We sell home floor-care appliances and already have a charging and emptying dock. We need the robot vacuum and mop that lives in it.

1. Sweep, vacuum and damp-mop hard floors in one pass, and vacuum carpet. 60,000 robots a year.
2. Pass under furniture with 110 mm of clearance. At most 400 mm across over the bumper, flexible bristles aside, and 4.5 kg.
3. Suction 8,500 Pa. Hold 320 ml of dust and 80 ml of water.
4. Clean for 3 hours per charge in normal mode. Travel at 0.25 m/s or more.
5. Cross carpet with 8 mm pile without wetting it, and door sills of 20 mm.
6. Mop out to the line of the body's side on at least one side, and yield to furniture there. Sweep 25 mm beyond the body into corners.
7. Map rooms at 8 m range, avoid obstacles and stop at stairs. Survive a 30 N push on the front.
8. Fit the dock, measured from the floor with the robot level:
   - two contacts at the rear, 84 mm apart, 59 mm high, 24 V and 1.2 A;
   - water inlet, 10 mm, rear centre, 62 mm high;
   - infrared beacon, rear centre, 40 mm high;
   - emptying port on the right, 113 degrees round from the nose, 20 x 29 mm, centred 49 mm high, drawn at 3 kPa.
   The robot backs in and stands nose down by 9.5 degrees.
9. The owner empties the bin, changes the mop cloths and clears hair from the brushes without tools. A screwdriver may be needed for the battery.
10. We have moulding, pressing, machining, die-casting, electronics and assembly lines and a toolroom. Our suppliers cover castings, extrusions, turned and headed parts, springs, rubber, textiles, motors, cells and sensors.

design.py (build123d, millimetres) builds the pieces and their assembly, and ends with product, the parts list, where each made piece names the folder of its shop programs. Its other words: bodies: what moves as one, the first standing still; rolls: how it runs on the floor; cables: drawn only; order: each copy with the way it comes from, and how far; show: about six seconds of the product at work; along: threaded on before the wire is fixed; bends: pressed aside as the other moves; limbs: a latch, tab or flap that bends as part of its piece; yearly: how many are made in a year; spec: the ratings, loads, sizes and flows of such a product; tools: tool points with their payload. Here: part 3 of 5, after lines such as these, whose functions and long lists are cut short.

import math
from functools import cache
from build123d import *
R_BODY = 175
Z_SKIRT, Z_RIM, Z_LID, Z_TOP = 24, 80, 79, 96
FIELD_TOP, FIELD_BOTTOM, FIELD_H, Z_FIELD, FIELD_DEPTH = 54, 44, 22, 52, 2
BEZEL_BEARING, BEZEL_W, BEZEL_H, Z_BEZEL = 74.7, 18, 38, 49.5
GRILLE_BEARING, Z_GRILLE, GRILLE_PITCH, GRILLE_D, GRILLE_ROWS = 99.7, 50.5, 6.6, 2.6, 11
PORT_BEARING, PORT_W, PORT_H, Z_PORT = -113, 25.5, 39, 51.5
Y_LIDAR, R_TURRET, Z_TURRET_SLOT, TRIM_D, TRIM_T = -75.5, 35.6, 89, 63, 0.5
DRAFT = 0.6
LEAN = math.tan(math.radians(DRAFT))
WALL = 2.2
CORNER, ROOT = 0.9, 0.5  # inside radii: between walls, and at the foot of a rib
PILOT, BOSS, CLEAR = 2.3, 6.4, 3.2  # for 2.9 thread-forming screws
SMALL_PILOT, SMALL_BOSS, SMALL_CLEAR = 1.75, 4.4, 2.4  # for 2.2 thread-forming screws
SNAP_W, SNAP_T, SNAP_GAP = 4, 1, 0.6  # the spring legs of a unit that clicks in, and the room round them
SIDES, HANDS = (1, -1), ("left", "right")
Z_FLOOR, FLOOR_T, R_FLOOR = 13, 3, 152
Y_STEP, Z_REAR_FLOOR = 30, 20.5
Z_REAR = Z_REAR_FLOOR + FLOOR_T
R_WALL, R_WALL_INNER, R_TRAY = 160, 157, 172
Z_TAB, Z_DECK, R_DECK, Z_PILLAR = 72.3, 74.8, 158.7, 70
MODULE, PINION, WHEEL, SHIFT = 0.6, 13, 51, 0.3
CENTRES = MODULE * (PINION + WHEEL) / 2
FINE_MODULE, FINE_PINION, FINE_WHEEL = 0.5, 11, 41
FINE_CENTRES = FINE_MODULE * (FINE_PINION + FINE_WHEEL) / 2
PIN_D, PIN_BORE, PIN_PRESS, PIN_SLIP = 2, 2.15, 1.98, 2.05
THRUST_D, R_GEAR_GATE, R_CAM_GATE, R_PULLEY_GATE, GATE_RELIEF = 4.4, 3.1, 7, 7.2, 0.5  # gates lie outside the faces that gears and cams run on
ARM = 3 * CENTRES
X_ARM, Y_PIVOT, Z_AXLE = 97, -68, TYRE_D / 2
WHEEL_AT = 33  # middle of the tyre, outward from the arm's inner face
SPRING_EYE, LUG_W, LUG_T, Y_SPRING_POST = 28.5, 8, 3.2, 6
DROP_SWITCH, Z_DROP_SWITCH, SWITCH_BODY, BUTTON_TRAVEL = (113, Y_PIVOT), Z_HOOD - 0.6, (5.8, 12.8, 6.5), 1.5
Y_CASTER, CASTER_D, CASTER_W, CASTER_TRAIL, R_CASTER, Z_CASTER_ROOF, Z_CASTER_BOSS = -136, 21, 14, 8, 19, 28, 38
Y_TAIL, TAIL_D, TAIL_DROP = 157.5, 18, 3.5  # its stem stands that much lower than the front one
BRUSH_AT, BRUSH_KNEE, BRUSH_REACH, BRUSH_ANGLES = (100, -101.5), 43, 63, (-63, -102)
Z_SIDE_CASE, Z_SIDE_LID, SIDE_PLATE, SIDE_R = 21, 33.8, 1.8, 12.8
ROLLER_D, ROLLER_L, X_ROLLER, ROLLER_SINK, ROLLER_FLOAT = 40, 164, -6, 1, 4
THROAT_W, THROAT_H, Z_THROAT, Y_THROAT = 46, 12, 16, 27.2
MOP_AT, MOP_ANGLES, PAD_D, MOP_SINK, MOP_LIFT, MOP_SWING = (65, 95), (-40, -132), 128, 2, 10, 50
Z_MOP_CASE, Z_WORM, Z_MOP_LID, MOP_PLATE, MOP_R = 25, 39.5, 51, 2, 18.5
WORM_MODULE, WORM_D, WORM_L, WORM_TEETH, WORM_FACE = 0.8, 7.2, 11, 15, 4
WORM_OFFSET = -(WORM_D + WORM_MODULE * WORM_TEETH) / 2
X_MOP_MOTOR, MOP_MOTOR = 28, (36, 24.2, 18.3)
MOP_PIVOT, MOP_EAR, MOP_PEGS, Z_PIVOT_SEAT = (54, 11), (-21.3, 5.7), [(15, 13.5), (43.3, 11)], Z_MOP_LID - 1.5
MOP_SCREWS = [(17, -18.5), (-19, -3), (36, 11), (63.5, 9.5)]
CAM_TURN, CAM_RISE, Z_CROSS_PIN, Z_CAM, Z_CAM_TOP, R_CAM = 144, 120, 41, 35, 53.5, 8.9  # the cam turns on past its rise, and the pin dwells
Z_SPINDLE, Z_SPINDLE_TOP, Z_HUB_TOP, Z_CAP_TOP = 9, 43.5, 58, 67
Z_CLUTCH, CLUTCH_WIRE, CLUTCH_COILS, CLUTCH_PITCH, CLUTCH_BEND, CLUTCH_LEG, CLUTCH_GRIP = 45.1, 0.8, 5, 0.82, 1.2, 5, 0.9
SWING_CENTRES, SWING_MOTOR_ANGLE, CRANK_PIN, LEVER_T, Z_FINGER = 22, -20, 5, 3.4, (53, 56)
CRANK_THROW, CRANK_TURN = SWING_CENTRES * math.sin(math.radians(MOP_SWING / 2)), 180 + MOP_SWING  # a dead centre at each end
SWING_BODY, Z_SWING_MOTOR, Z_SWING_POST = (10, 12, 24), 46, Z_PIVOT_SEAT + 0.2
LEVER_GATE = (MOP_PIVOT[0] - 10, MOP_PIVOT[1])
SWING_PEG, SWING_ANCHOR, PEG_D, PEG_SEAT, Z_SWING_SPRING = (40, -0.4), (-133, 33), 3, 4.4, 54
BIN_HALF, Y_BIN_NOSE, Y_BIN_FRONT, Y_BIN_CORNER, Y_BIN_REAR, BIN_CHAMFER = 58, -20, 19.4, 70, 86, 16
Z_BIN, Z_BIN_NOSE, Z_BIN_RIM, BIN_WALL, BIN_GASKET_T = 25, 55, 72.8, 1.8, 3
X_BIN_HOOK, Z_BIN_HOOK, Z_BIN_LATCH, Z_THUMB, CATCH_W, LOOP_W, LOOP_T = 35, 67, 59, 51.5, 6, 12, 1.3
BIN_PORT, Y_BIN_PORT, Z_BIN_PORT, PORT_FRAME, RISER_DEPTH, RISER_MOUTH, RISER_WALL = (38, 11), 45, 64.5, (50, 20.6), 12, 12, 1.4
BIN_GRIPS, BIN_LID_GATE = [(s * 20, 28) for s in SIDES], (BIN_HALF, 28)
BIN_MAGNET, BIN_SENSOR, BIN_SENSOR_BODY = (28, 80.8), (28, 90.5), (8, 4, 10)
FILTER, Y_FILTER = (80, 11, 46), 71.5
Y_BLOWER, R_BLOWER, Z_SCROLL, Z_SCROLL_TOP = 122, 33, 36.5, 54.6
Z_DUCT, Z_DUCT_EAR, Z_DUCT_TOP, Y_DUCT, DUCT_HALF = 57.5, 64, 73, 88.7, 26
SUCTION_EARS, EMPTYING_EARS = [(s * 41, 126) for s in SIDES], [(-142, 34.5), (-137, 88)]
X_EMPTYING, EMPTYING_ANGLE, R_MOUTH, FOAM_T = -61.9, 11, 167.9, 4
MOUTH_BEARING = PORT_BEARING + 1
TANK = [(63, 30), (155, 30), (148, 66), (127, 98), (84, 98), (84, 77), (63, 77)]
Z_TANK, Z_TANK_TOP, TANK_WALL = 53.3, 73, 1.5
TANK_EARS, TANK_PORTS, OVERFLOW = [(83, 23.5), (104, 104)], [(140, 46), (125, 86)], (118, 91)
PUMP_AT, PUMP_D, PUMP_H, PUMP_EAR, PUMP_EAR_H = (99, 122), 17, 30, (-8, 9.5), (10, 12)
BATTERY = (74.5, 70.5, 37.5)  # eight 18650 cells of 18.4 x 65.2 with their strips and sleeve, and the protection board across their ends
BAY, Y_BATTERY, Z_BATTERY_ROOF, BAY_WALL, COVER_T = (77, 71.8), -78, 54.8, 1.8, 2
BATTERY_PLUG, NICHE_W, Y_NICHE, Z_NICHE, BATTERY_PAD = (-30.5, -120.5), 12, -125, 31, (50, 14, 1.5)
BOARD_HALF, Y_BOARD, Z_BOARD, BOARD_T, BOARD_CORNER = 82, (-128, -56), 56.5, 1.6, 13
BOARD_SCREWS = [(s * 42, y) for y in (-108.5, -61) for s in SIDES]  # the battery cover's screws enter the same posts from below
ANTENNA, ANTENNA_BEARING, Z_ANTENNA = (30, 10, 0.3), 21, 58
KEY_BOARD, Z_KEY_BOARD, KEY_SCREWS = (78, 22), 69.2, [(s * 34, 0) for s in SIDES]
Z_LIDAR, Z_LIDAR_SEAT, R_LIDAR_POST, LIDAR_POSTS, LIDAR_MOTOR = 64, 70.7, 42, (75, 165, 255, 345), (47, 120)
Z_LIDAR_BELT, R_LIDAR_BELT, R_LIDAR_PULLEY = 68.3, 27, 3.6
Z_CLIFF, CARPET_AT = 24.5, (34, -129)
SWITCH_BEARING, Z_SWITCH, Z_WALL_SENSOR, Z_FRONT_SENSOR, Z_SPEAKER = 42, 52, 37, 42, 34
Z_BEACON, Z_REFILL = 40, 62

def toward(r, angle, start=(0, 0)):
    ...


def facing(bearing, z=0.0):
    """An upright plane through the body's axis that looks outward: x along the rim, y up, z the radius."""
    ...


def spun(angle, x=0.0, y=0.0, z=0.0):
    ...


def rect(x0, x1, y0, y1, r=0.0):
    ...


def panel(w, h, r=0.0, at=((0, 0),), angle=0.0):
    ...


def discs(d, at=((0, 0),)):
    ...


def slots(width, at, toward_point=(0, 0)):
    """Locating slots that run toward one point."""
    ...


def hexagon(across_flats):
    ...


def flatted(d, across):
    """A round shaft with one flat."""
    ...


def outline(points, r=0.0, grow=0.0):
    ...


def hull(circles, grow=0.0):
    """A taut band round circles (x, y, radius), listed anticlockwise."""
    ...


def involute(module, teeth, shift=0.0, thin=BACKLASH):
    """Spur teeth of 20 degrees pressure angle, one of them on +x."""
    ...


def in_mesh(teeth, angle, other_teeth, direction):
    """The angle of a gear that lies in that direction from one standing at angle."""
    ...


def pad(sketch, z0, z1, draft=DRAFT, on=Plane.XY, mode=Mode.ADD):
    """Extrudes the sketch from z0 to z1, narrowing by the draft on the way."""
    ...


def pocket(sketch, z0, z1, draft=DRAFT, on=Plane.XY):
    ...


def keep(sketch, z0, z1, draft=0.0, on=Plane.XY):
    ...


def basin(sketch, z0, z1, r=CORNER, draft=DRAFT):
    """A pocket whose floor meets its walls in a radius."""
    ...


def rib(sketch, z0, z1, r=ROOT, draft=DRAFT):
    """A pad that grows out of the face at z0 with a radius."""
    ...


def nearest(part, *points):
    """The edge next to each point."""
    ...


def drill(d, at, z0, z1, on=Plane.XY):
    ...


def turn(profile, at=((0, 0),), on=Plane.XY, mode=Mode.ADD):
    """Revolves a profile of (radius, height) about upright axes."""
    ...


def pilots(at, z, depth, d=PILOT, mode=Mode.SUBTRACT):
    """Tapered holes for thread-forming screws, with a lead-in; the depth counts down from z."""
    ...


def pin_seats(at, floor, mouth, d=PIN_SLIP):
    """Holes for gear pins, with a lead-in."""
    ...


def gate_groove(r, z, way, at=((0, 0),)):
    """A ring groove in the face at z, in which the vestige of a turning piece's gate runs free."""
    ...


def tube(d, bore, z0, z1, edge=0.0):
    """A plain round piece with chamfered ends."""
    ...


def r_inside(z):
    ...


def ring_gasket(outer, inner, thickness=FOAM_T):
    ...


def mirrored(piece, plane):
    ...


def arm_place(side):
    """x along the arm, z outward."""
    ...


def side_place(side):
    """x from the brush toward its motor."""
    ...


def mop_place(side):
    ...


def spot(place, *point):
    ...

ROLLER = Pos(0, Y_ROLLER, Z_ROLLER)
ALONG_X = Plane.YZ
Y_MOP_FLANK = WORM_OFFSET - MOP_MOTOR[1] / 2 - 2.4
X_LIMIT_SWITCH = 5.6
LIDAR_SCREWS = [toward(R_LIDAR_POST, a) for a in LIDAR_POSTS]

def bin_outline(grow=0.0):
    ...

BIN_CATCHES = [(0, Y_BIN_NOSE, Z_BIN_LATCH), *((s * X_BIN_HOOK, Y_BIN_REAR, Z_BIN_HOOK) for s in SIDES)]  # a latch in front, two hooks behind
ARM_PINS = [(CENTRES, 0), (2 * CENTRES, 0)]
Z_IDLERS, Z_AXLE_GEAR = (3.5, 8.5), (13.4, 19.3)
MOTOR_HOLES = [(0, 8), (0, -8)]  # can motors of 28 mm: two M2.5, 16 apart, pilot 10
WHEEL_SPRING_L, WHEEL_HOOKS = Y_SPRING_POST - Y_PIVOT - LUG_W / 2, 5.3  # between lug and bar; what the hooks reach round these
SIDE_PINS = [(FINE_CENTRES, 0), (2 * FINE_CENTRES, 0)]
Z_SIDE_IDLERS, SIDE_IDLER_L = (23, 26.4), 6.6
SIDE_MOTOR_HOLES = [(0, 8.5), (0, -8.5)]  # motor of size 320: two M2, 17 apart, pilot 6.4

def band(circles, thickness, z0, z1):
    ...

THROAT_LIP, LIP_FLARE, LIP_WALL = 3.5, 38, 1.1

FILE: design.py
def make_throat_seal():
    """A flared lip that slides on the bin's wall with 0.6 N, so that the housing's 2.3 N bring the roller back to the floor."""
    root, flare = (THROAT_W + 3.4, THROAT_H + 3.4), THROAT_LIP * math.tan(math.radians(LIP_FLARE))
    with BuildPart() as part:
        pad(panel(*(size + 2 * flare for size in root), 3 + flare, [(0, 0.5)]), THROAT_LIP, 0, LIP_FLARE)
        pocket(panel(*(size + 2 * (flare - LIP_WALL) for size in root), 3 + flare - LIP_WALL, [(0, 0.5)]), THROAT_LIP, 0.9, LIP_FLARE)
        pocket(panel(THROAT_W, THROAT_H, 2), 0, 0.9, 0)
    return part.part


# ======== Mops

MOP_IDLER = [(CENTRES, 0)]
MOP_MOTOR_END = X_MOP_MOTOR + MOP_MOTOR[0]
Z_MOP_GEAR, HUB_D, SPINDLE_D, SPINDLE_HEX = (29.8, 34.8), 10, 6, 5


def mop_outline(grow=0.0):
    side = Y_MOP_FLANK + 3
    return hull([(0, 0, MOP_R), (X_MOP_MOTOR - 1.4, side, 3), (MOP_MOTOR_END - 0.6, side, 3), (MOP_MOTOR_END - 0.6, MOP_PIVOT[1] + 3, 3)], grow)


def mop_half(z_plate, way):
    """What the gearbox's two halves share: plate, wall, bosses and the motor's cradle."""
    inside, length, width, height = z_plate + way * MOP_PLATE, *MOP_MOTOR
    across = Plane((0, WORM_OFFSET, Z_WORM), x_dir=(0, 1, 0), z_dir=(1, 0, 0))
    pad(mop_outline(), z_plate, Z_WORM)
    basin(mop_outline(-1.8), Z_WORM, inside)
    pad(discs(SMALL_BOSS + 0.4, MOP_SCREWS), z_plate, Z_WORM)
    pad(discs(11.4, [MOP_PIVOT]), inside, Z_WORM)
    pad(discs(4, MOP_PEGS), inside, Z_WORM)
    for x in (X_MOP_MOTOR - 1, X_MOP_MOTOR + 7, MOP_MOTOR_END - 7):
        rib(rect(x - 0.9, x + 0.9, WORM_OFFSET - width / 2 - 1, WORM_OFFSET + width / 2 + 2), inside, Z_WORM)
    pocket(mop_motor_section(0.05), X_MOP_MOTOR, MOP_MOTOR_END, 0, across)
    drill(6.3, [(0, 0)], X_MOP_MOTOR - 3, X_MOP_MOTOR, across)
    pocket(outline([(-5, 0), (0, -3.4), (5, 0), (0, 3.4)], 1), MOP_MOTOR_END, MOP_MOTOR_END + 4, 0, across)


def mop_motor_section(grow=0.0):
    with BuildSketch() as sketch:
        Circle(MOP_MOTOR[1] / 2 + grow)
        Rectangle(30, MOP_MOTOR[2] + 2 * grow, mode=Mode.INTERSECT)
    return sketch.sketch


def make_mop_case():
    floor = Z_MOP_CASE + MOP_PLATE
    with BuildPart() as part:
        mop_half(Z_MOP_CASE, 1)
        pad(hull([(*MOP_EAR, 3.6), (*(0.82 * v for v in MOP_EAR), 1.2)]), Z_MOP_CASE, floor)
        pocket(slots(CLEAR + 0.1, [MOP_EAR], MOP_PIVOT), Z_MOP_CASE, floor, 0)  # the chassis' peg only keeps the case from turning
        pilots(MOP_SCREWS, Z_WORM, 9, SMALL_PILOT)
        pocket(discs(7.85, [MOP_PIVOT]), Z_WORM, Z_MOP_CASE)
        rib(discs(14.6), floor, Z_MOP_GEAR[0] - 0.15)
        turn([(0, Z_MOP_CASE), (4.98, Z_MOP_CASE), (4.98, floor), (5.6, floor), (5.6, Z_MOP_GEAR[0] - 0.5), (6, Z_MOP_GEAR[0]), (0, Z_MOP_GEAR[0])], mode=Mode.SUBTRACT)
        pad(discs(5.6, MOP_IDLER), floor, Z_MOP_GEAR[0] - 0.5)
        pin_seats(MOP_IDLER, Z_MOP_CASE + 0.9, Z_MOP_GEAR[0] - 0.5, PIN_PRESS)
        pilots(MOP_PEGS, Z_WORM, 9, 2.1)
    return part.part


def make_mop_lid():
    roof = Z_CAP_TOP + 0.1
    with BuildPart() as part:
        mop_half(Z_MOP_LID, -1)
        pocket(discs(SMALL_CLEAR + 0.3, MOP_SCREWS), Z_WORM, Z_MOP_LID, 0.8)
        pocket(discs(7.55, [MOP_PIVOT]), Z_WORM, Z_MOP_LID)
        drill(9.4, [MOP_PIVOT], Z_PIVOT_SEAT, Z_MOP_LID)  # sinks the pivot's washer and screw clear of the tank
        drill(3, [LEVER_GATE], Z_MOP_LID - GATE_RELIEF, Z_MOP_LID)  # takes the vestige of the swing lever's gate
        turn([(0, Z_WORM), (1, Z_WORM), (0.9, Z_WORM - 4), (0.4, Z_WORM - 5), (0, Z_WORM - 5)], MOP_PEGS)
        pad(discs(4.5, MOP_IDLER), Z_MOP_LID - 1, Z_WORM + WORM_FACE / 2 + 0.2)
        pin_seats(MOP_IDLER, Z_MOP_CASE + 21.1, Z_WORM + WORM_FACE / 2 + 0.2)
        # The tower over the lift cam, with the room of its clutch spring and a flared notch for the spring's leg
        turn([(0, roof + 2), (11.2, roof + 2), (11.5, Z_MOP_LID), (12, Z_MOP_LID - 1), (11.9, Z_CLUTCH), (0, Z_CLUTCH)])
        turn([(0, roof), (9.2, roof), (9.4, Z_CLUTCH + 5.3), (10.1, Z_CLUTCH + 5.3), (10.2, Z_CLUTCH + 0.3), (10.5, Z_CLUTCH), (0, Z_CLUTCH)], mode=Mode.SUBTRACT)
        fillet(nearest(part, (0, 11.5, Z_MOP_LID), (0, 12, Z_MOP_LID - MOP_PLATE), (0, 9.2, roof)), CORNER)
        pad(rect(-15.5, -11, -2.1, 2.1), Z_MOP_LID - MOP_PLATE, Z_CLUTCH - 1.5)
        notch = [(0.5, Z_CLUTCH + 1.2), (0.5, Z_CLUTCH - 0.1), (1.4, Z_CLUTCH - 1.5)]
        pocket(outline([(s * y, z) for s in SIDES for y, z in notch[::s]]), -16, -9, 0, ALONG_X)
        drill(4.2, [(0, 0)], roof, roof + 2)
    return part.part


def make_mop_gear():
    """The spindle slides in its hub; two slots drive the cross pin."""
    z0, z1 = Z_MOP_GEAR
    with BuildPart() as part:
        pad(involute(MODULE, WHEEL, -SHIFT), z0, z1, 0)
        turn([(7.2, z0), (12.5, z0), (12.4, z0 + 2.8), (7.3, z0 + 2.8)], mode=Mode.SUBTRACT)
        turn([(0, z0), (5.5, z0), (5.5, z0 - 1.9), (5.2, z0 - 2.2), (0, z0 - 2.2)])
        pad(discs(HUB_D), z1, Z_HUB_TOP)
        gate_groove(R_CAM_GATE, z1, -1)
        pocket(discs(SPINDLE_D + 0.75), Z_HUB_TOP, z0 - 2.2)
        pocket(panel(12, 2.5), Z_HUB_TOP, Z_CROSS_PIN - MOP_SINK - 2)
    return part.part


WORM_HELIX, WORM_BACKLASH = math.degrees(math.atan(WORM_MODULE / WORM_D)), 0.08
Z_WORM_WHEEL = (Z_MOP_GEAR[0] - 0.3, Z_WORM - WORM_FACE / 2, Z_WORM + WORM_FACE / 2)  # foot of the pinion, and the wheel's two faces


def make_worm_wheel(blank=False):
    """15 right-hand helical teeth at the worm's lead angle, above a pinion of 13. The gearbox is packed with grease."""
    z0, z1, z2 = Z_WORM_WHEEL
    twist = math.degrees(WORM_FACE * math.tan(math.radians(WORM_HELIX)) / (WORM_MODULE * WORM_TEETH / 2))
    with BuildPart() as part:
        pad(involute(MODULE, PINION, SHIFT), z0, z1, 0)
        if blank:
            pad(discs(WORM_MODULE * (WORM_TEETH + 2)), z1, z2)
        else:
            add(Solid.extrude_linear_with_rotation(spun(-twist / 2, z=z1) * involute(WORM_MODULE, WORM_TEETH, 0, WORM_BACKLASH), (0, 0, z1), (0, 0, WORM_FACE), twist))
        drill(PIN_BORE, [(0, 0)], z0, z2)
    return part.part


WORM_LEAD, WORM_BORE = math.pi * WORM_MODULE, 2.28
WORM_TIP, WORM_ROOT = WORM_D / 2 + WORM_MODULE, WORM_D / 2 - 1.2 * WORM_MODULE


def make_worm():
    """One right-hand start, 20 degree flanks."""
    half = lambda r: WORM_LEAD / 4 + (r - WORM_D / 2) * math.tan(math.radians(20))
    groove = outline([(r, s * half(r)) for r, s in ((WORM_ROOT, -1), (WORM_TIP + 0.2, -1), (WORM_TIP + 0.2, 1), (WORM_ROOT, 1))])
    with BuildPart() as part:
        turn([(WORM_BORE / 2, 0), (WORM_TIP - 0.4, 0), (WORM_TIP, 0.4), (WORM_TIP, WORM_L - 0.4), (WORM_TIP - 0.4, WORM_L), (WORM_BORE / 2, WORM_L)])
        one_turn = sweep(Plane.XZ * groove, Edge.make_helix(WORM_LEAD, WORM_LEAD, WORM_D / 2), is_frenet=True, mode=Mode.PRIVATE)
        for k in range(-1, 5):
            add(Pos(0, 0, k * WORM_LEAD) * one_turn, mode=Mode.SUBTRACT)
    return part.part


CAM_LEAD = (MOP_SINK + MOP_LIFT) * 360 / CAM_RISE
CAM_SINK = MOP_SINK * 360 / CAM_LEAD  # the turn that is left when the pad meets the floor
Z_DWELL = Z_CROSS_PIN + MOP_LIFT - PIN_D / 2


@cache
def make_right_lift_cam():
    """Two right-hand ramps raise the cross pin onto level dwells, where its load cannot turn it back; a tooth behind each dwell ends the stroke."""
    bore, spare = HUB_D / 2 + 0.15, 12
    under_pin = PIN_D / 2 * math.hypot(1, CAM_LEAD / (2 * math.pi * (bore + 0.1)))
    with BuildPart() as ramp:
        for a in range(-spare - 4, CAM_TURN + spare + 6, 8):
            with BuildSketch(Plane.XZ.rotated((0, 0, a))):
                add(rect(4.4, 8, Z_CAM + 0.5, Z_CROSS_PIN - MOP_SINK - under_pin + CAM_LEAD * a / 360))
        loft()
        split(bisect_by=Plane.XY.offset(Z_DWELL), keep=Keep.BOTTOM)
        pad(outline([toward(r, a) for r, a in ((4, CAM_TURN + spare - 1), (8.3, CAM_TURN + spare - 4), (8.3, 180 - spare + 4), (4, 180 - spare - 1))]), Z_CAM + 0.3, Z_CAM_TOP - 0.3)
    with BuildPart() as part:
        turn([(3, Z_CAM), (R_CAM - 0.1, Z_CAM), (R_CAM, Z_CLUTCH - 1.3), (R_CAM + 1.1, Z_CLUTCH - 1.3), (R_CAM + 1.1, Z_CLUTCH),
              (R_CAM, Z_CLUTCH), (R_CAM - 0.07, Z_CAM_TOP - 1), (R_CAM - 0.6, Z_CAM_TOP), (7.5, Z_CAM_TOP), (7.3, Z_CAM + 1), (3, Z_CAM + 1)])
        for k in range(2):
            add(Rot(0, 0, 180 * k) * ramp.part)
        pocket(discs(2 * bore + 0.35), Z_CAM_TOP, Z_CAM)
    return part.part


def make_left_lift_cam():
    return mirrored(make_right_lift_cam(), Plane.XZ)


R_CLUTCH = R_CAM + CLUTCH_WIRE / 2
CLUTCH_FREE = 360 * CLUTCH_COILS * CLUTCH_GRIP / (2 * R_CLUTCH - CLUTCH_GRIP)  # off the cam, the coil winds up by this angle
LEG_ANGLE = math.degrees(math.asin(CLUTCH_BEND / (R_CLUTCH + CLUTCH_BEND)))  # from the radial leg to the first coil
R_KNEE = (R_CLUTCH + CLUTCH_BEND) * math.cos(math.radians(LEG_ANGLE))


@cache
def make_right_clutch_spring():
    """Run forward, it drags on the cam until the pin has left the dwells, and then slips; it wraps tight when the motor reverses."""
    z = Z_CLUTCH + CLUTCH_WIRE / 2
    tip, knee = ((*toward(r, -LEG_ANGLE), z) for r in (R_KNEE + CLUTCH_LEG, R_KNEE))
    with BuildPart() as part:
        with BuildLine() as wire:
            leg = Line(tip, knee)
            TangentArc(knee, (R_CLUTCH, 0, z), tangent=leg % 1)
            for k in range(CLUTCH_COILS):
                Helix(CLUTCH_PITCH, CLUTCH_PITCH, R_CLUTCH, (0, 0, z + k * CLUTCH_PITCH))
        with BuildSketch(Plane(leg @ 0, z_dir=leg % 0)):
            Circle(CLUTCH_WIRE / 2)
        sweep(path=wire.wire())
    return part.part


def make_left_clutch_spring():
    return mirrored(make_right_clutch_spring(), Plane.XZ)


SPINDLE = [(0, Z_SPINDLE), (2.4, Z_SPINDLE), (2.88, Z_SPINDLE + 0.5), (2.88, Z_SPINDLE + 6), (SPINDLE_D / 2, Z_SPINDLE + 6.3),
           (SPINDLE_D / 2, Z_SPINDLE_TOP - 0.3), (SPINDLE_D / 2 - 0.3, Z_SPINDLE_TOP), (0, Z_SPINDLE_TOP)]


def make_mop_spindle():
    with BuildPart() as part:
        turn(SPINDLE)
        with BuildPart(mode=Mode.SUBTRACT):
            pad(discs(8), Z_SPINDLE, Z_SPINDLE + 6, 0)
            pocket(hexagon(SPINDLE_HEX), Z_SPINDLE, Z_SPINDLE + 6, 0)
        drill(PIN_D - 0.02, [(0, Z_CROSS_PIN)], -4, 4, ALONG_X)
    return part.part


def make_spindle_cap():
    """Ties the gear's hub together, seats the spring and runs in the tower."""
    z0, grip = Z_CAM_TOP + 0.3, HUB_D / 2 - (Z_HUB_TOP - Z_MOP_GEAR[1]) * LEAN - 0.03
    with BuildPart() as part:
        turn([(grip + 0.5, z0), (6.4, z0), (6.35, Z_HUB_TOP + 1), (5.2, Z_HUB_TOP + 2.5), (5.1, Z_CAP_TOP),
              (2, Z_CAP_TOP), (2, Z_CAP_TOP + 2.1), (1.6, Z_CAP_TOP + 2.5), (0, Z_CAP_TOP + 2.5),
              (0, Z_CAP_TOP - 1), (1.5, Z_CAP_TOP - 2), (3.1, Z_CAP_TOP - 2), (3.2, Z_HUB_TOP), (grip, Z_HUB_TOP), (grip + 0.04, z0 + 0.5)])
    return part.part


MOP_COIL, MOP_WIRE = 5.6, 0.5
MOP_SPRING_L = Z_CAP_TOP - 2 - Z_SPINDLE_TOP


def make_mop_spring():
    return tube(MOP_COIL, MOP_COIL - 2 * MOP_WIRE, 0, MOP_SPRING_L)


PAD_T, TAPE_T, DISC_T = 5, 1, 2.8
Z_DISC = PAD_T + TAPE_T
DISC_GATE = (8, 0)


def water_windows():
    with BuildSketch() as sketch:
        with PolarLocations(48, 8, 22.5):
            RectangleRounded(16, 25, 4)
    return sketch.sketch


def make_mop_disc():
    with BuildPart() as part:
        pad(discs(PAD_D - 4), Z_DISC, Z_DISC + DISC_T, 10)
        pad(discs(10.4), Z_DISC + 2, Z_SPINDLE + 5.5, 1)
        for k in range(8):
            pad(panel(54, 1.3, 0, [toward(31.8, 45 * k)], 45 * k), Z_DISC + 2, Z_DISC + 4)
        pocket(water_windows(), Z_DISC, Z_DISC + DISC_T, 0)
        pocket(hexagon(SPINDLE_HEX + 0.25), Z_SPINDLE + 5.5, Z_SPINDLE)
        drill(6.05, [(0, 0)], Z_DISC, Z_SPINDLE)  # the magnet goes in from below
    return part.part


def make_pad_tape():
    with BuildPart() as part:
        pad(discs(PAD_D - 6), PAD_T, Z_DISC, 0)
        pocket(water_windows(), PAD_T, Z_DISC, 0)
        drill(2 * DISC_GATE[0] + 7, [(0, 0)], PAD_T, Z_DISC)  # clears the vestige of the disc's gate
    return part.part


def make_mop_pad():
    return tube(PAD_D, 20, 0, PAD_T)


FINGER_ANGLE = SWING_MOTOR_ANGLE - MOP_SWING / 2


def make_swing_lever():
    """A spring on its peg draws the right gearbox outward; the crank's pin holds its finger back. Furniture pushes the pad in against the spring."""
    z0, z1, flank, reach = Z_MOP_LID, Z_MOP_LID + LEVER_T, -CRANK_PIN / 2, SWING_CENTRES + CRANK_THROW + 0.8
    along = Plane(Pos(*MOP_PIVOT) * Rot(0, 0, FINGER_ANGLE - MOP_ANGLES[1]))
    with BuildPart() as part:
        pad(discs(16, [MOP_PIVOT]), z0, Z_FINGER[1])
        pad(hull([(*MOP_SCREWS[2], 3.2), (*MOP_PIVOT, 6), (*MOP_SCREWS[3], 3.2), (*MOP_PIVOT, 6)]), z0, z1)
        pad(outline([(0, flank), (0, -7.8), (reach, flank - 3), (reach, flank)]), *Z_FINGER, 0, along)
        pad(hull([(*MOP_SCREWS[2], 3), (*SWING_PEG, PEG_SEAT / 2)]), z0, Z_FINGER[0], 0)
        pad(discs(PEG_D, [SWING_PEG]), Z_FINGER[0], Z_FINGER[1] + 0.2)
        pocket(discs(9.8, [MOP_PIVOT]), Z_FINGER[1], z0)
        drill(5, MOP_SCREWS[2:], z1, Z_FINGER[1])
        drill(SMALL_CLEAR, MOP_SCREWS[2:], z0, z1)
    return part.part


Z_CRANK = (Z_SWING_MOTOR + 1.1, Z_SWING_MOTOR + 3.6, Z_FINGER[0] - 0.4)  # foot of the hub, underside and top of the arm


def make_swing_crank():
    foot, under, top = Z_CRANK
    with BuildPart() as part:
        pad(hull([(0, 0, 3.5), (CRANK_THROW, 0, CRANK_PIN / 2 + 0.3)]), under, top, 0)
        pad(discs(7), under, foot, 0)
        pad(discs(CRANK_PIN, [(CRANK_THROW, 0)]), top, Z_FINGER[1])
        pocket(discs(2, [(CRANK_THROW, 0)]), under, Z_FINGER[1] - 1.5)
        pocket(flatted(2.94, 2.44), foot, top, 0)
        turn([(0, foot), (1.8, foot), (0, foot + 1.8)], mode=Mode.SUBTRACT)
    return part.part


SWING_COIL, SWING_WIRE = 5.4, 0.7
SWING_PEG_AT = spot(mop_place(-1), *SWING_PEG)[:2]
SWING_SPRING_L = math.dist(SWING_PEG_AT, SWING_ANCHOR) - PEG_SEAT


def make_swing_spring():
    return tube(SWING_COIL, SWING_COIL - 2 * SWING_WIRE, 0, SWING_SPRING_L)


# ======== Dust path and water

BIN_INLET, Z_BIN_INLET = (THROAT_W, 11), 37.5
BIN_OUTLET, Z_BIN_OUTLET = (2 * DUCT_HALF - 8, 9.5), 65.3


def bin_body(inset):
    """Outside of the bin, or the room in it. Its nose overhangs the roller."""
    nose, front = Z_BIN_NOSE + inset, lambda z: Y_BIN_FRONT + inset + (Z_BIN_RIM - z) * LEAN
    with BuildPart() as part:
        pad(bin_outline(-inset), Z_BIN_RIM, Z_BIN + inset)
        pocket(outline([(front(nose), nose), (-100, nose), (-100, 0), (front(0), 0)], CORNER + inset), -100, 100, 0, ALONG_X)
        under_nose, floor = nearest(part, (0, Y_BIN_NOSE + inset, nose)), part.edges().group_by(Axis.Z)[0]
        if inset:
            fillet([*under_nose, *floor], CORNER)
        else:
            fillet(under_nose, CORNER + BIN_WALL)
            chamfer(part.edges().group_by(Axis.Z)[0], 1)  # leads it in between the seals, and leaves the throat's lip its flat
    return part.part


def make_bin():
    """Holds 320 ml ahead of its filter."""
    width, depth, _ = FILTER
    floor = Z_BIN + BIN_WALL
    with BuildPart() as part:
        add(bin_body(0))
        add(bin_body(BIN_WALL), mode=Mode.SUBTRACT)
        # The filter stands in two channels of a bulkhead that reaches the lid's gasket
        for side in SIDES:
            front, back, middle = Y_FILTER - depth / 2, Y_FILTER + depth / 2, (floor + Z_BIN_RIM) / 2
            with BuildPart() as channel:
                pad(rect(side * (width / 2 + 0.1), side * (width / 2 + 2.1), front - 1.5, back + 1.5), floor, Z_BIN_RIM)
                pad(rect(side * (width / 2 - 3.5), side * (width / 2 + 2.1), front - 2, front - 0.05), floor, Z_BIN_RIM)
                pad(rect(side * (width / 2 - 3.5), side * BIN_HALF, back + 0.05, back + 2), floor, Z_BIN_RIM)
                with BuildPart():  # the strip of wall that the bulkhead runs into
                    pad(rect(side * (width / 2 + 2), side * BIN_HALF, back + 1, back + 7), floor, Z_BIN_RIM, 0)
                    pocket(bin_outline(-BIN_WALL), Z_BIN_RIM, floor)
                corners = (width / 2, front), (width / 2, back), (width / 2 + 2, back), (width / 2 + 6.4, back + 1.8)
                fillet(nearest(channel, *((side * x, y, middle) for x, y in corners)), CORNER)
                keep(bin_outline(grow=-0.8), Z_BIN_RIM, Z_BIN, DRAFT)
        pocket(panel(*BIN_INLET, 2), -Y_BIN_FRONT, -Y_BIN_FRONT - 3, 0, facing(0, Z_BIN_INLET))
        pocket(panel(*BIN_OUTLET, 2), Y_BIN_REAR, Y_BIN_REAR - 3, 0, facing(180, Z_BIN_OUTLET))
        pocket(panel(*BIN_PORT, 2, [(Y_BIN_PORT, Z_BIN_PORT)]), -BIN_HALF, 3 - BIN_HALF, 0, ALONG_X)
        # Seat of the magnet that tells the robot that the bin is in
        pad(discs(7.2, [BIN_MAGNET]), floor, floor + 2.5)
        drill(5.1, [BIN_MAGNET], floor, floor + 2.5)
        # Three barbs for the lid stand outside the seal
        barb = [(-0.5, 0), (0.8, 0), (0.8, 0.6), (-0.5, 3.4)]
        for x, y, z in BIN_CATCHES:
            pad(outline([(y + math.copysign(1, y) * out, z + up) for out, up in barb]), x - CATCH_W / 2, x + CATCH_W / 2, 0, ALONG_X)
    return part.part


def make_riser():
    """A hood on the inside of the emptying port: the station draws through its mouth, along the bin's floor."""
    half, foot, top = BIN_PORT[0] / 2, Z_BIN + BIN_WALL - Z_BIN_PORT, Z_BIN_RIM - Z_BIN_PORT - 0.1
    back = -BIN_WALL - RISER_DEPTH
    with BuildPart() as part:
        pad(rect(-half - RISER_WALL, half + RISER_WALL, foot, top), -BIN_WALL, back - RISER_WALL)
        basin(rect(-half, half, foot - 2, top - RISER_WALL, 1), -BIN_WALL, back, RISER_WALL / 2)
        pocket(rect(1 - half, half - 1, foot - 2, foot + RISER_MOUTH, 0.6), back, back - RISER_WALL, 0)
        pocket(outline([(foot - 1, -BIN_WALL), (foot + 1, -BIN_WALL), (foot - 1, -BIN_WALL - 2)]), -30, 30, 0, ALONG_X)  # clears the radius of the bin's floor
    return part.part


def gasket_opening(grow=0.0):
    return rect(4 - BIN_HALF - grow, BIN_HALF - 4 + grow, Y_BIN_NOSE + 4 - grow, Y_FILTER - 9 + grow, 4 + grow)


def loop_window(x, y, z, reach):
    with BuildPart() as part:
        pad(panel(CATCH_W + 0.4, 3.6, 0, [(x, z + 1.8)]), -y, -y - math.copysign(reach, y), 0, Plane.XZ)
    return part.part


def make_bin_lid():
    top = Z_DECK + 2
    with BuildPart() as part:
        rib(gasket_opening(-0.3), Z_DECK, Z_DECK - 5)
        basin(gasket_opening(-1.7), Z_DECK - 5, Z_DECK, ROOT)
        pocket(panel(2 * RISER_DEPTH + 9, BIN_PORT[0] + 5, 0, [(-BIN_HALF, Y_BIN_PORT)]), Z_DECK - 5, Z_DECK)
        pad(bin_outline(), Z_DECK, top)
        # Two finger wells
        rib(panel(20, 26, 9, BIN_GRIPS), Z_DECK, top - 10, CORNER, 3)
        fillet(part.edges().group_by(Axis.Z)[0], CORNER + 1.7)
        basin(panel(16.6, 22.6, 7.3, BIN_GRIPS), top, top - 8.2, CORNER, 3)
        # A thumb pulls the long front loop off its barb by the end that hangs below the bin's nose; the lid then hinges on the two rear ones
        for x, y, z in BIN_CATCHES:
            pad(panel(LOOP_W, 2 * LOOP_T + 0.6, 0, [(x, y)]), Z_DECK, top, 0)
            pad(panel(LOOP_W, LOOP_T + 0.2, 0, [(x, y + math.copysign(LOOP_T / 2 + 0.2, y))]), Z_DECK, z - 2 if x else Z_THUMB, 0.5)
            add(loop_window(x, y, z, 2), mode=Mode.SUBTRACT)
    return part.part


def make_bin_gasket():
    """Seals the rim, the filter's top and the bulkhead."""
    return ring_gasket(bin_outline(), gasket_opening(), BIN_GASKET_T)


INLET_FLAP_T, EMPTYING_FLAP_T, FLAP_SLOT = 0.5, 1, 0.9


def make_inlet_flap():
    """Opens under 0.1 kPa, and keeps the dust in when the blower stops. The strip above the opening is stuck down."""
    with BuildPart() as part:
        pad(panel(BIN_INLET[0] + 2, BIN_INLET[1] + 8, 1.5, [(0, 3)]), 0, INLET_FLAP_T, 0)
    return part.part


TONGUE_HALF, TONGUE_ROOT, TONGUE_TIP = BIN_PORT[0] / 2 + 1, -BIN_PORT[1] / 2 - 0.3, BIN_PORT[1] / 2 + 1


def port_frame():
    return panel(*PORT_FRAME, 2, [(0, 0.9)])


def make_emptying_flap():
    """A tongue in a frame that is stuck down. The blower draws it shut; 3 kPa from the station lay it down into the duct."""
    half = [(TONGUE_HALF, TONGUE_TIP), (TONGUE_HALF, TONGUE_ROOT), (TONGUE_HALF + FLAP_SLOT, TONGUE_ROOT), (TONGUE_HALF + FLAP_SLOT, TONGUE_TIP + FLAP_SLOT)]
    with BuildPart() as part:
        pad(port_frame(), 0, EMPTYING_FLAP_T, 0)
        pocket(outline([(s * x, y) for s in SIDES for x, y in half[::s]], 0.4), 0, EMPTYING_FLAP_T, 0)
    return part.part


def make_filter():
    width, depth, height = FILTER
    with BuildPart() as part:
        pad(panel(width, depth, 1), 0, height, 0)
        for side in SIDES:
            pleats = [(x, side * (depth / 2 - 0.8 - 4 * (k % 2))) for k, x in enumerate(range(-36, 37, 3))]
            pocket(outline([(-36, side * depth), *pleats, (36, side * depth)]), 3, height - 3, 0)
    return part.part


def ears(places, root):
    for x, y in places:
        pad(hull([(x, y, 4), (*root(x, y), 4)]), Z_DUCT_EAR, Z_DUCT_EAR + WALL)
    drill(CLEAR, places, Z_DUCT_EAR, Z_DUCT_EAR + WALL)


Z_DUCT_AXIS, DUCT_BORE = (Z_DUCT + Z_DUCT_TOP) / 2, Z_DUCT_TOP - Z_DUCT - 4
Y_DUCT_END = Y_BLOWER + 19

def suction_bore():
    with BuildPart() as part:
        pad(panel(2 * DUCT_HALF - 5, DUCT_BORE, 1.5), -Y_DUCT, 2.2 - Y_DUCT_END, DRAFT, facing(0, Z_DUCT_AXIS))
        fillet(part.edges().group_by(Axis.Y)[-1], CORNER)
    return part.part


def make_suction_duct():
    """From the bin's outlet to the blower's eye; it also holds the blower down."""
    with BuildPart() as part:
        for z in (Z_DUCT, Z_DUCT_TOP):
            pad(rect(-DUCT_HALF, DUCT_HALF, Y_DUCT - 5, Y_DUCT_END, 3), Z_DUCT_EAR, z)
        ears(SUCTION_EARS, lambda x, y: (x / 2, y))
        pocket(rect(-40, 40, 0, Y_DUCT), Z_DUCT, Z_DUCT_TOP, 0)
        add(suction_bore(), mode=Mode.SUBTRACT)
        drill(25, [(0, Y_BLOWER)], Z_DUCT, Z_DUCT + 4)
    return part.part


def make_suction_seal():
    return ring_gasket(panel(2 * DUCT_HALF + 2, DUCT_BORE + 6, 2), panel(2 * DUCT_HALF - 6, DUCT_BORE - 2, 1.5))


def make_blower_seal():
    return ring_gasket(discs(36), discs(25))


MOUTH = facing(MOUTH_BEARING, Z_PORT - 0.5).offset(R_MOUTH)
EMPTYING = spun(-EMPTYING_ANGLE, X_EMPTYING, Y_BIN_PORT)
EMPTYING_ENDS = [Plane(EMPTYING.inverse() * face.location) for face in (ALONG_X.offset(X_EMPTYING), MOUTH)]
EMPTYING_WALL = 1.7
EMPTYING_ROWS = [(6, 21, 57, 74.2), (-77, 16, 57.9, 72.7), (-87, 16.15, 29.6, 72.8), (-104, 16.4, 29.3, 73)]  # place along it, half the bore, underside, top


def emptying_bore(rows=slice(None), grow=0.0):
    wall = EMPTYING_WALL - grow
    with BuildPart() as part:
        for k, (x, half, z0, z1) in list(enumerate(EMPTYING_ROWS))[rows]:
            with BuildSketch(ALONG_X.offset(x - 0.7 * wall * (k in (1, 2)))):
                add(rect(-half - grow, half + grow, z0 + wall, z1 - wall, CORNER + grow))
        loft(ruled=True)
    return part.part


def make_emptying_duct():
    """From the bin's side, over the swinging gearbox, to the port in the rear shell. It clears 11 x 32 at its waist, and x runs along it."""
    with BuildPart() as part:
        for x, half, z0, z1 in EMPTYING_ROWS:
            flank = [(half + EMPTYING_WALL + 0.3 - abs(z - Z_DUCT_EAR) * LEAN, z) for z in (z0, Z_DUCT_EAR, z1)]
            with BuildSketch(ALONG_X.offset(x)) as section:
                add(outline([(s * y, z) for s in SIDES for y, z in flank[::s]]))
                fillet(section.vertices().filter_by(lambda corner: abs(corner.Y - Z_DUCT_EAR) > 1), CORNER + EMPTYING_WALL)
        loft(ruled=True)
        ears([spot(EMPTYING.inverse(), *ear)[:2] for ear in EMPTYING_EARS], lambda x, y: (x, y / 2))
        add(emptying_bore(), mode=Mode.SUBTRACT)
        for face in EMPTYING_ENDS:
            pocket(panel(200, 200), 0, 40, 0, face)
    return part.part


def make_emptying_seal():
    return ring_gasket(port_frame(), rect(-TONGUE_HALF - FLAP_SLOT, TONGUE_HALF + FLAP_SLOT, TONGUE_ROOT, TONGUE_TIP + FLAP_SLOT, 0.6))


def make_port_seal():
    return ring_gasket(panel(40, 44, 2), panel(32, 36, 1.5))


def make_blower_cradle():
    with BuildPart() as part:
        turn([(12, Z_REAR), (21.95, Z_REAR), (22.1, Z_SCROLL), (18.15, Z_SCROLL), (18, Z_REAR + 2.5), (12, Z_REAR + 2.5)])
    return part.part


def make_muffler():
    """Coarse foam behind the slots that the blower points at; the slots on the other side stay open."""
    with BuildPart() as part:
        pad(panel(42, 18, 1), 0, FOAM_T, 0)
    return part.part


def make_tank():
    """Holds 80 ml. The station fills it until it runs over; a standpipe at its rear, which lies highest in the station, vents it and leads the excess onto the left pad."""
    floor, brim, spout = Z_TANK + TANK_WALL, Z_TANK_TOP - 0.6, Z_REAR_FLOOR + 1
    with BuildPart() as part:
        pad(outline(TANK, 5), Z_TANK_TOP - 4, Z_TANK)
        pad(outline(TANK, 5), Z_TANK_TOP - 4, Z_TANK_TOP)
        for x, y in TANK_EARS:
            pad(hull([(x, y, 4), (x, y + (10 if y < 60 else -8), 4)]), Z_TANK_TOP - 4, Z_TANK_TOP - 2)
        pocket(outline(TANK, 4, -TANK_WALL), Z_TANK_TOP, Z_TANK + TANK_WALL)
        drill(CLEAR, TANK_EARS, Z_TANK_TOP - 4, Z_TANK_TOP)
        pad(discs(3.8, TANK_PORTS), Z_TANK, Z_TANK - 7, 2)  # for 2.5 x 4 tube
        drill(1.7, TANK_PORTS, Z_TANK - 7, floor)
        for z0, z1 in ((floor, brim), (Z_TANK, spout)):
            pad(discs(6.1, [OVERFLOW]), z0, z1)
        pocket(discs(3.7, [OVERFLOW]), brim, floor)
        pocket(discs(3.4, [OVERFLOW]), spout, floor)
    return part.part


def make_tank_lid():
    with BuildPart() as part:
        pad(outline(TANK, 4, -TANK_WALL - 0.1), Z_TANK_TOP, Z_TANK_TOP - 1.5)
        pocket(outline(TANK, 3, -TANK_WALL - 1.3), Z_TANK_TOP - 1.5, Z_TANK_TOP)
        pad(outline(TANK, 5), Z_TANK_TOP, Z_TANK_TOP + TANK_WALL)
    return part.part


# ======== Boards

BOARD_OUTLINE = [(s * x, y) for s in SIDES for x, y in [(BOARD_HALF - BOARD_CORNER, Y_BOARD[0]), (BOARD_HALF, Y_BOARD[0] + BOARD_CORNER), (BOARD_HALF, Y_BOARD[1])][::s]]


# The mouths of its sockets: x, y and the direction that they face
FRONT_SOCKETS = {"right bumper": -64, "right outer cliff": -55.5, "right brush": -47, "right inner cliff": -38.5, "keys": -22, "front sensor": -8, "battery": 8,
                 "carpet": 24, "left inner cliff": 38.5, "left brush": 47, "left outer cliff": 55.5, "left bumper": 64}
SIDE_SOCKETS = {"wheel": -65.5, "drop": -78, "mop": -87.5, "wall": -107.5}
REAR_SOCKETS = {"blower": -62.8, "dock": -27, "swing": -13, "limits": -3, "lidar": 9, "roller": 23}
SOCKETS = {**{name: (x, Y_BOARD[0], -90) for name, x in FRONT_SOCKETS.items()}, **{name: (x, Y_BOARD[1], 90) for name, x in REAR_SOCKETS.items()},
           **{f"{hand} {name}": (s * BOARD_HALF, y, 90 - 90 * s) for hand, s in zip(HANDS, SIDES) for name, y in SIDE_SOCKETS.items()},
           "pump": (BOARD_HALF, -97.5, 0), "speaker": (-BOARD_HALF, -97.5, 180)}
KEY_SOCKET = (6, -3, 180)  # under the key board
COMPUTER_AT, ANTENNA_SOCKET = (23, -95), (16, -109)


def make_main_board():
    with BuildPart() as part:
        pad(outline(BOARD_OUTLINE), 0, BOARD_T, 0)
        drill(CLEAR, BOARD_SCREWS, 0, BOARD_T)
    return part.part


def make_key_board():
    with BuildPart() as part:
        pad(panel(*KEY_BOARD), 0, BOARD_T, 0)
        drill(2.5, KEY_SCREWS, 0, BOARD_T)
    return part.part


# ======== Bought parts

@cache
def make_screw(d, length, tapping=True):
    """Pan head with a cross recess."""
    r, h = (0.95 * d, 0.83 * d) if tapping else (d, 0.82 * d)
    tip = [(0.1 * d, -length), (d / 2, 0.8 * d - length)] if tapping else [(0.38 * d, -length), (d / 2, 0.12 * d - length)]
    with BuildPart() as part:
        turn([(0, -length), *tip, (d / 2, 0), (r, 0), (r, 0.55 * h), (0.63 * r, h), (0, h)])
        for angle in (0, 90):
            pocket(panel(d, 0.24 * d, angle=angle), h, 0.45 * h, 0)
    return part.part


def make_e_clip():
    with BuildPart() as part:
        add(tube(7, 3.2, 0, 0.6))
        pocket(rect(0, 4, -1.35, 1.35), 0, 0.6, 0)
    return part.part


def can_motor(d, length, pilot, shaft, screw, holes):
    """A round motor with its face on z = 0."""
    with BuildPart() as part:
        turn([(0, 1.6), (pilot / 2, 1.6), (pilot / 2, 0), (d / 2 - 0.5, 0), (d / 2, -0.5), (d / 2, -length), (0, -length)])
        drill(shaft + 0.06, [(0, 0)], -12, 2)
        drill(screw, holes, -4.5, 0)
    return part.part


def make_wheel_motor():
    with BuildPart() as part:
        add(can_motor(27.7, 32.6, 10, 2.3, 2.5, MOTOR_HOLES))
        pad(discs(24), -32.6, -38.6, 0)  # magnet, Hall board and socket
    return part.part


def make_roller_motor():
    return can_motor(27.7, 36, 10, 2.3, 2.5, MOTOR_HOLES)


def make_side_motor():
    return can_motor(24.4, 18.4, 6.4, 2, 2, SIDE_MOTOR_HOLES)


def motor_shaft(d, across, length, inside=11.9, round_for=2):
    with BuildPart() as part:
        turn([(0, -inside), (d / 2, -inside), (d / 2, length - 0.2), (d / 2 - 0.2, length), (0, length)])
        if across < d:
            pocket(rect(across - d / 2, d, -d, d), round_for, length, 0)
    return part.part


def make_mop_motor():
    with BuildPart() as part:
        pad(mop_motor_section(), -MOP_MOTOR[0], 0, 0)
        pad(discs(6.15), 0, 1.8, 0)
        drill(2.36, [(0, 0)], -12, 2)
    return part.part


def make_swing_motor():
    with BuildPart() as part:
        pad(panel(*SWING_BODY[:2]), -SWING_BODY[2], 0, 0)
        pad(discs(4), 0, 0.7, 0)
        drill(3.06, [(0, 0)], -8, 1)
    return part.part


BUTTON, BUTTON_L = (2.9, 1.2), 6


def make_microswitch():
    with BuildPart() as part:
        pad(panel(*SWITCH_BODY[:2]), 0, SWITCH_BODY[2], 0)
        pocket(panel(*(size + 0.1 for size in BUTTON)), 0, BUTTON_L - 1, 0)
        pad(panel(0.9, 0.5, 0, [(0, -5), (0, 0), (0, 5)]), SWITCH_BODY[2], SWITCH_BODY[2] + 2.5, 0)
    return part.part


def make_switch_button():
    with BuildPart() as part:
        pad(panel(*BUTTON), 0, BUTTON_L, 0)
        fillet(part.edges().filter_by(Axis.X).group_by(Axis.Z)[0], 0.5)
    return part.part


LIMIT_BUTTON = Plane((0, 0, 7), x_dir=(0, 1, 0), z_dir=(1, 0, 0))


def make_limit_switch():
    """Its button, pressed by the gearbox, ends on x = 0."""
    width, height, depth = SWITCH_BODY
    with BuildPart() as part:
        pad(panel(depth, width, 0, [(X_LIMIT_SWITCH, 0)]), 0, height, 0)
        pad(panel(4.4, 2.6), 1.1, X_LIMIT_SWITCH, 0, LIMIT_BUTTON)
        pocket(panel(*(size + 0.1 for size in BUTTON)), 1.1, BUTTON_L + 1, 0, LIMIT_BUTTON)
    return part.part


def wall_clip(width, z0, z1):
    """Two pairs of flanges that straddle the chassis wall, and a stem under the deck."""
    inner, outer = math.sqrt((R_WALL_INNER - 0.1) ** 2 - (width / 2 + 2) ** 2), math.sqrt((R_WALL + 0.1) ** 2 - (width / 2) ** 2)
    pad(rect(-width / 2 - 2, width / 2 + 2, -inner, 1.5 - inner), z0, z1, 0)
    pad(rect(-width / 2 - 2, width / 2 + 2, -outer - 1.5, -outer), z0, z1, 0)
    pad(rect(-3.5, 3.5, -inner, 1.5 - inner), z1, Z_DECK - 0.05, 0)


def make_front_sensor():
    with BuildPart() as part:
        pad(rect(-23, 23, -165, -152), Z_FRONT_SENSOR, Z_FRONT_SENSOR + 20, 0)
        wall_clip(46, Z_FRONT_SENSOR, Z_FRONT_SENSOR + 20)
        drill(7, [(x, Z_FIELD) for x in (-15, 0, 15)], 164, 165, facing(0))
    return part.part


def make_wall_sensor():
    with BuildPart() as part:
        pad(rect(-5, 5, -164, -153), Z_WALL_SENSOR, Z_WALL_SENSOR + 25, 0)
        wall_clip(10, Z_WALL_SENSOR, Z_WALL_SENSOR + 25)
        drill(5, [(0, Z_BEZEL + s * 6) for s in SIDES], 163, 164, facing(0))
    return part.part


def make_bumper_switch():
    with BuildPart() as part:
        pad(rect(-4, 4, -163, -153), Z_SWITCH, Z_SWITCH + 8, 0)
        wall_clip(8, Z_SWITCH, Z_SWITCH + 8)
    return part.part


def make_switch_lever():
    with BuildPart() as part:
        pad(outline([(-3.8, -163), (-2.4, -163), (24, -170.1), (23.9, -170.45)]), Z_SWITCH + 2, Z_SWITCH + 6, 0)
    return part.part


def make_speaker():
    with BuildPart() as part:
        pad(rect(-11, 11, -165, -155.5, 1), Z_SPEAKER, Z_SPEAKER + 33, 0)
        wall_clip(22, Z_SPEAKER, Z_SPEAKER + 33)
        pocket(panel(17, 28, 8), 165, 163, 30, facing(0, Z_GRILLE))
    return part.part


def leg_room(side, back, grow=0.0):
    """The place of a spring leg, from its back outward."""
    return rect(side * (back - grow), side * (back + 4), -SNAP_W / 2 - grow, SNAP_W / 2 + grow)


def make_cliff_sensor():
    """Two barbed legs click under the chassis' ledge"""
    root, ledge, back = Z_CLIFF - 7.5, Z_CLIFF - 2.05, 7.5 - SNAP_T
    leg = [(back, root), (7.5, root), (7.5, ledge - 2.5), (8.1, ledge), (back, ledge)]
    with BuildPart() as part:
        pad(panel(15, 7), Z_FLOOR + 1.5, Z_CLIFF + 6, 0)
        pad(panel(17, 9), Z_CLIFF, Z_CLIFF + 1.2, 0)
        for side in SIDES:
            pocket(leg_room(side, back, SNAP_GAP), root, ledge + SNAP_GAP, 0)
            pad(outline([(side * x, z) for x, z in leg]), -SNAP_W / 2, SNAP_W / 2, 0, Plane.XZ)
        pocket(panel(5.5, 5, 1, [(s * 3.5, 0) for s in SIDES]), Z_FLOOR + 1.5, Z_FLOOR + 3, 0)
    return part.part


def make_carpet_sensor():
    with BuildPart() as part:
        ribs = [(r, Z_FLOOR + z + rise) for z in (3, 6, 9) for r, rise in ((5.85, -0.8), (6.25, 0), (5.85, 0.4))]
        turn([(0, Z_FLOOR + 1), (5.5, Z_FLOOR + 1), *ribs, (5.85, Z_CLIFF), (7.5, Z_CLIFF), (7.5, Z_CLIFF + 2.5), (0, Z_CLIFF + 2.5)])
    return part.part


def wall_plug(z, length, bore):
    """A round unit with a flange, whose two barbed legs click into the rear shell from inside"""
    inside, wall = r_inside(z + 7) - 0.2, facing(180, z)
    root, ledge, tip = inside - 2, R_BODY + 0.05, R_BODY + 0.9
    with BuildPart() as part:
        turn([(0, tip), (4.6, tip), (4.95, ledge), (4.95, inside), (7, inside), (7, root), (5, root), (5, inside - length), (0, inside - length)], on=wall)
        for side in SIDES:
            pocket(leg_room(side, 4.95 - SNAP_T, SNAP_GAP), root, tip, 0, wall)
            with BuildPart():
                turn([(0, tip), (4.75, tip), (5.35, ledge), (4.95, ledge), (4.95, root), (0, root)], on=wall)
                keep(leg_room(side, 4.95 - SNAP_T), root, tip, 0, wall)
        if bore:
            drill(bore, [(0, 0)], R_BODY + 1, inside - 1, wall)
    return part.part


def make_beacon_receiver():
    return wall_plug(Z_BEACON, 8, 0)


def make_refill_valve():
    return wall_plug(Z_REFILL, 12, 4)


def make_antenna():
    """Stuck to the inside of the chassis wall, away from metal."""
    length, height, thickness = ANTENNA
    low, high = (R_WALL_INNER + 0.5 * (z - Z_REAR) / (Z_TAB - Z_REAR) for z in (Z_ANTENNA, Z_ANTENNA + height))
    with BuildPart() as part:
        turn([(low - thickness, Z_ANTENNA), (low, Z_ANTENNA), (high, Z_ANTENNA + height), (high - thickness, Z_ANTENNA + height)])
        keep(rect(-length / 2, length / 2, -R_BODY, 0), Z_ANTENNA, Z_ANTENNA + height)
    return part.part


def make_bin_sensor():
    with BuildPart() as part:
        pad(panel(*BIN_SENSOR_BODY[:2], 0.5), 0, BIN_SENSOR_BODY[2], 0)
    return part.part


BATTERY_SOCKET = 13  # above the pack's foot


def make_battery():
    """Its keyed socket comes out with it, so that the lead is pulled from below."""
    width, length, height = BATTERY
    with BuildPart() as part:
        pad(panel(width, height, 9), -length / 2, length / 2, 0, facing(0, height / 2))
        pad(rect(BATTERY_PLUG[0] - 4.5, BATTERY_PLUG[0] + 4.5, 1 - length / 2, BATTERY_PLUG[1] - Y_BATTERY - 3), 5, BATTERY_SOCKET, 0)
    return part.part


PUMP_PORTS = [toward(4.5, angle) for angle in (-30, 90, 210)]  # inlet and two outlets


def make_pump():
    with BuildPart() as part:
        turn([(0, 0), (PUMP_D / 2 - 0.5, 0), (PUMP_D / 2, 0.5), (PUMP_D / 2, PUMP_H - 5), (0, PUMP_H - 5)])
        pad(hull([(0, 0, 6), (*PUMP_EAR, 3)]), *PUMP_EAR_H, 0)
        drill(SMALL_CLEAR, [PUMP_EAR], *PUMP_EAR_H)
        pad(discs(3.4, PUMP_PORTS), PUMP_H - 5, PUMP_H, 0)
    return part.part


BLOWER_OUTLET = (-33, -14, 33)  # x from, x to, y of its mouth


def make_blower():
    x0, x1, mouth = BLOWER_OUTLET
    with BuildPart() as part:
        pad(discs(2 * R_BLOWER), Z_SCROLL, Z_SCROLL_TOP, 0)
        pad(rect(x0 + 0.5, x1, 0, mouth), Z_SCROLL, Z_SCROLL_TOP, 0)
        pad(discs(36), Z_REAR + 2.5, Z_SCROLL, 0)
        drill(2 * R_BLOWER - 4, [(0, 0)], Z_SCROLL + 2, Z_SCROLL_TOP - 2)
        pocket(rect(x0 + 2.5, x1 - 2, 0, mouth), Z_SCROLL + 2, Z_SCROLL_TOP - 2, 0)
        drill(24, [(0, 0)], Z_SCROLL_TOP - 2, Z_SCROLL_TOP)
        drill(3.06, [(0, 0)], Z_REAR + 5, Z_SCROLL + 2)
    return part.part


def make_impeller():
    with BuildPart() as part:
        turn([(0, Z_REAR + 5.1), (1.5, Z_REAR + 5.1), (1.5, Z_SCROLL + 2.2), (25, Z_SCROLL + 2.2), (25, Z_SCROLL + 3.7), (4, Z_SCROLL + 3.7), (2, Z_SCROLL + 9), (0, Z_SCROLL + 9)])
        for k in range(9):
            pad(panel(17, 1, 0, [toward(17, 40 * k)], 40 * k + 40), Z_SCROLL + 3.7, Z_SCROLL_TOP - 2.3, 0)
    return part.part


LIDAR_PULLEY = toward(*LIDAR_MOTOR)


def make_lidar_base():
    with BuildPart() as part:
        pad(discs(62), Z_LIDAR, Z_LIDAR + 2, 0)
        for x, y in LIDAR_SCREWS:
            pad(hull([(0, 0, 10), (x, y, 3.6)]), Z_LIDAR, Z_LIDAR + 2, 0)
        pad(hull([(0, 0, 20), (*LIDAR_PULLEY, 12.2)]), Z_LIDAR, Z_LIDAR + 2, 0)
        pad(discs(24.4, [LIDAR_PULLEY]), Z_LIDAR - 8.8, Z_LIDAR, 0)
        pad(discs(6.4, LIDAR_SCREWS), Z_LIDAR + 2, Z_LIDAR_SEAT, 0)
        turn([(0, Z_LIDAR + 2), (12.5, Z_LIDAR + 2), (12.5, Z_LIDAR + 2.5), (10, Z_LIDAR + 2.5), (10, Z_LIDAR + 11), (0, Z_LIDAR + 11)])
        drill(2.5, LIDAR_SCREWS, Z_LIDAR, Z_LIDAR_SEAT)
        drill(2.06, [LIDAR_PULLEY], Z_LIDAR - 6, Z_LIDAR + 2)
    return part.part


def make_lidar_head():
    foot, top = Z_LIDAR + 2.6, Z_TURRET_SLOT + 2
    with BuildPart() as part:
        turn([(10.05, foot), (R_LIDAR_BELT + 1, foot), (R_LIDAR_BELT + 1, Z_LIDAR_BELT - 0.9), (R_LIDAR_BELT, Z_LIDAR_BELT - 0.9),
              (R_LIDAR_BELT, Z_LIDAR_BELT + 0.9), (29, Z_LIDAR_BELT + 0.9),
              (28.5, top - 1), (27.5, top), (0, top), (0, Z_LIDAR + 11.2), (10.05, Z_LIDAR + 11.2)])
        drill(7, [(s * 9, 0) for s in SIDES], 24, 30, facing(180, (Z_LID + Z_TURRET_SLOT) / 2))
    return part.part


def make_lidar_pulley():
    r, z = R_LIDAR_PULLEY, Z_LIDAR_BELT
    with BuildPart() as part:
        turn([(0, Z_LIDAR - 5.9), (1, Z_LIDAR - 5.9), (1, Z_LIDAR + 2.2), (r + 1, Z_LIDAR + 2.2), (r + 1, z - 0.9),
              (r, z - 0.9), (r, z + 0.9), (r + 1, z + 0.9), (r + 1, z + 1.7), (0, z + 1.7)])
    return part.part


def make_lidar_belt():
    return band([(0, 0, R_LIDAR_BELT), (*LIDAR_PULLEY, R_LIDAR_PULLEY)], 1.3, Z_LIDAR_BELT - 0.65, Z_LIDAR_BELT + 0.65)


# ======== Assembly

def along_x(x, y, z):
    return Pos(x, y, z) * ALONG_X.location


def at(places, z, flip=False, on=Location()):
    return [on * Pos(x, y, z) * Rot(180 * flip, 0, 0) for x, y in places]


def train(angle, teeth, next_teeth, stages):
    """The angles of meshing gears that stand in a row along +x."""
    angles = [angle]
    for _ in range(stages):
        angles.append(in_mesh(teeth, angles[-1], next_teeth, 0))
    return angles


ARMS, SIDE_CASES, MOPS = ([place(s) for s in SIDES] for place in (arm_place, side_place, mop_place))
ARM_ANGLES = train(0, PINION, WHEEL, 3)
AXLES = [arm * spun(ARM_ANGLES[3], ARM) for arm in ARMS]
WHEELS = [axle * Pos(0, 0, WHEEL_AT) for axle in AXLES]
ARM_IDLERS = [arm * spun(a, *pin, z) for arm in ARMS for a, pin, z in zip(ARM_ANGLES[1:], ARM_PINS, Z_IDLERS)]
WHEEL_SPRINGS = [facing(180, Z_AXLE + SPRING_EYE).location * Pos(-s * (X_ARM + LUG_T / 2), 0, Y_SPRING_POST - WHEEL_SPRING_L) for s in SIDES]
CASTER, TAIL = Pos(0, Y_CASTER), Pos(0, Y_TAIL)
STEMS = [CASTER, TAIL * Pos(0, 0, -TAIL_DROP)]
CASTER_AXLES = [swivel * along_x(0, CASTER_TRAIL, d / 2) for swivel, d in ((CASTER, CASTER_D), (TAIL, TAIL_D))]

SIDE_ANGLES = [train(a - 90 - s * 90, FINE_WHEEL, FINE_PINION, 3) for s, a in zip(SIDES, BRUSH_ANGLES)]
BRUSHES = [case * spun(a[0]) for case, a in zip(SIDE_CASES, SIDE_ANGLES)]
SIDE_IDLERS = [case * spun(a, *pin, z) for case, angles in zip(SIDE_CASES, SIDE_ANGLES) for a, pin, z in zip(angles[1:], SIDE_PINS, Z_SIDE_IDLERS)]
SIDE_MOTORS = [case * Pos(3 * FINE_CENTRES, 0, Z_SIDE_LID + SIDE_PLATE) * Rot(180, 0, 0) for case in SIDE_CASES]
SIDE_ROTORS = [motor * spun(-a[3]) for motor, a in zip(SIDE_MOTORS, SIDE_ANGLES)]

ROLLER_AXIS = ROLLER * along_x(X_ROLLER, 0, 0)
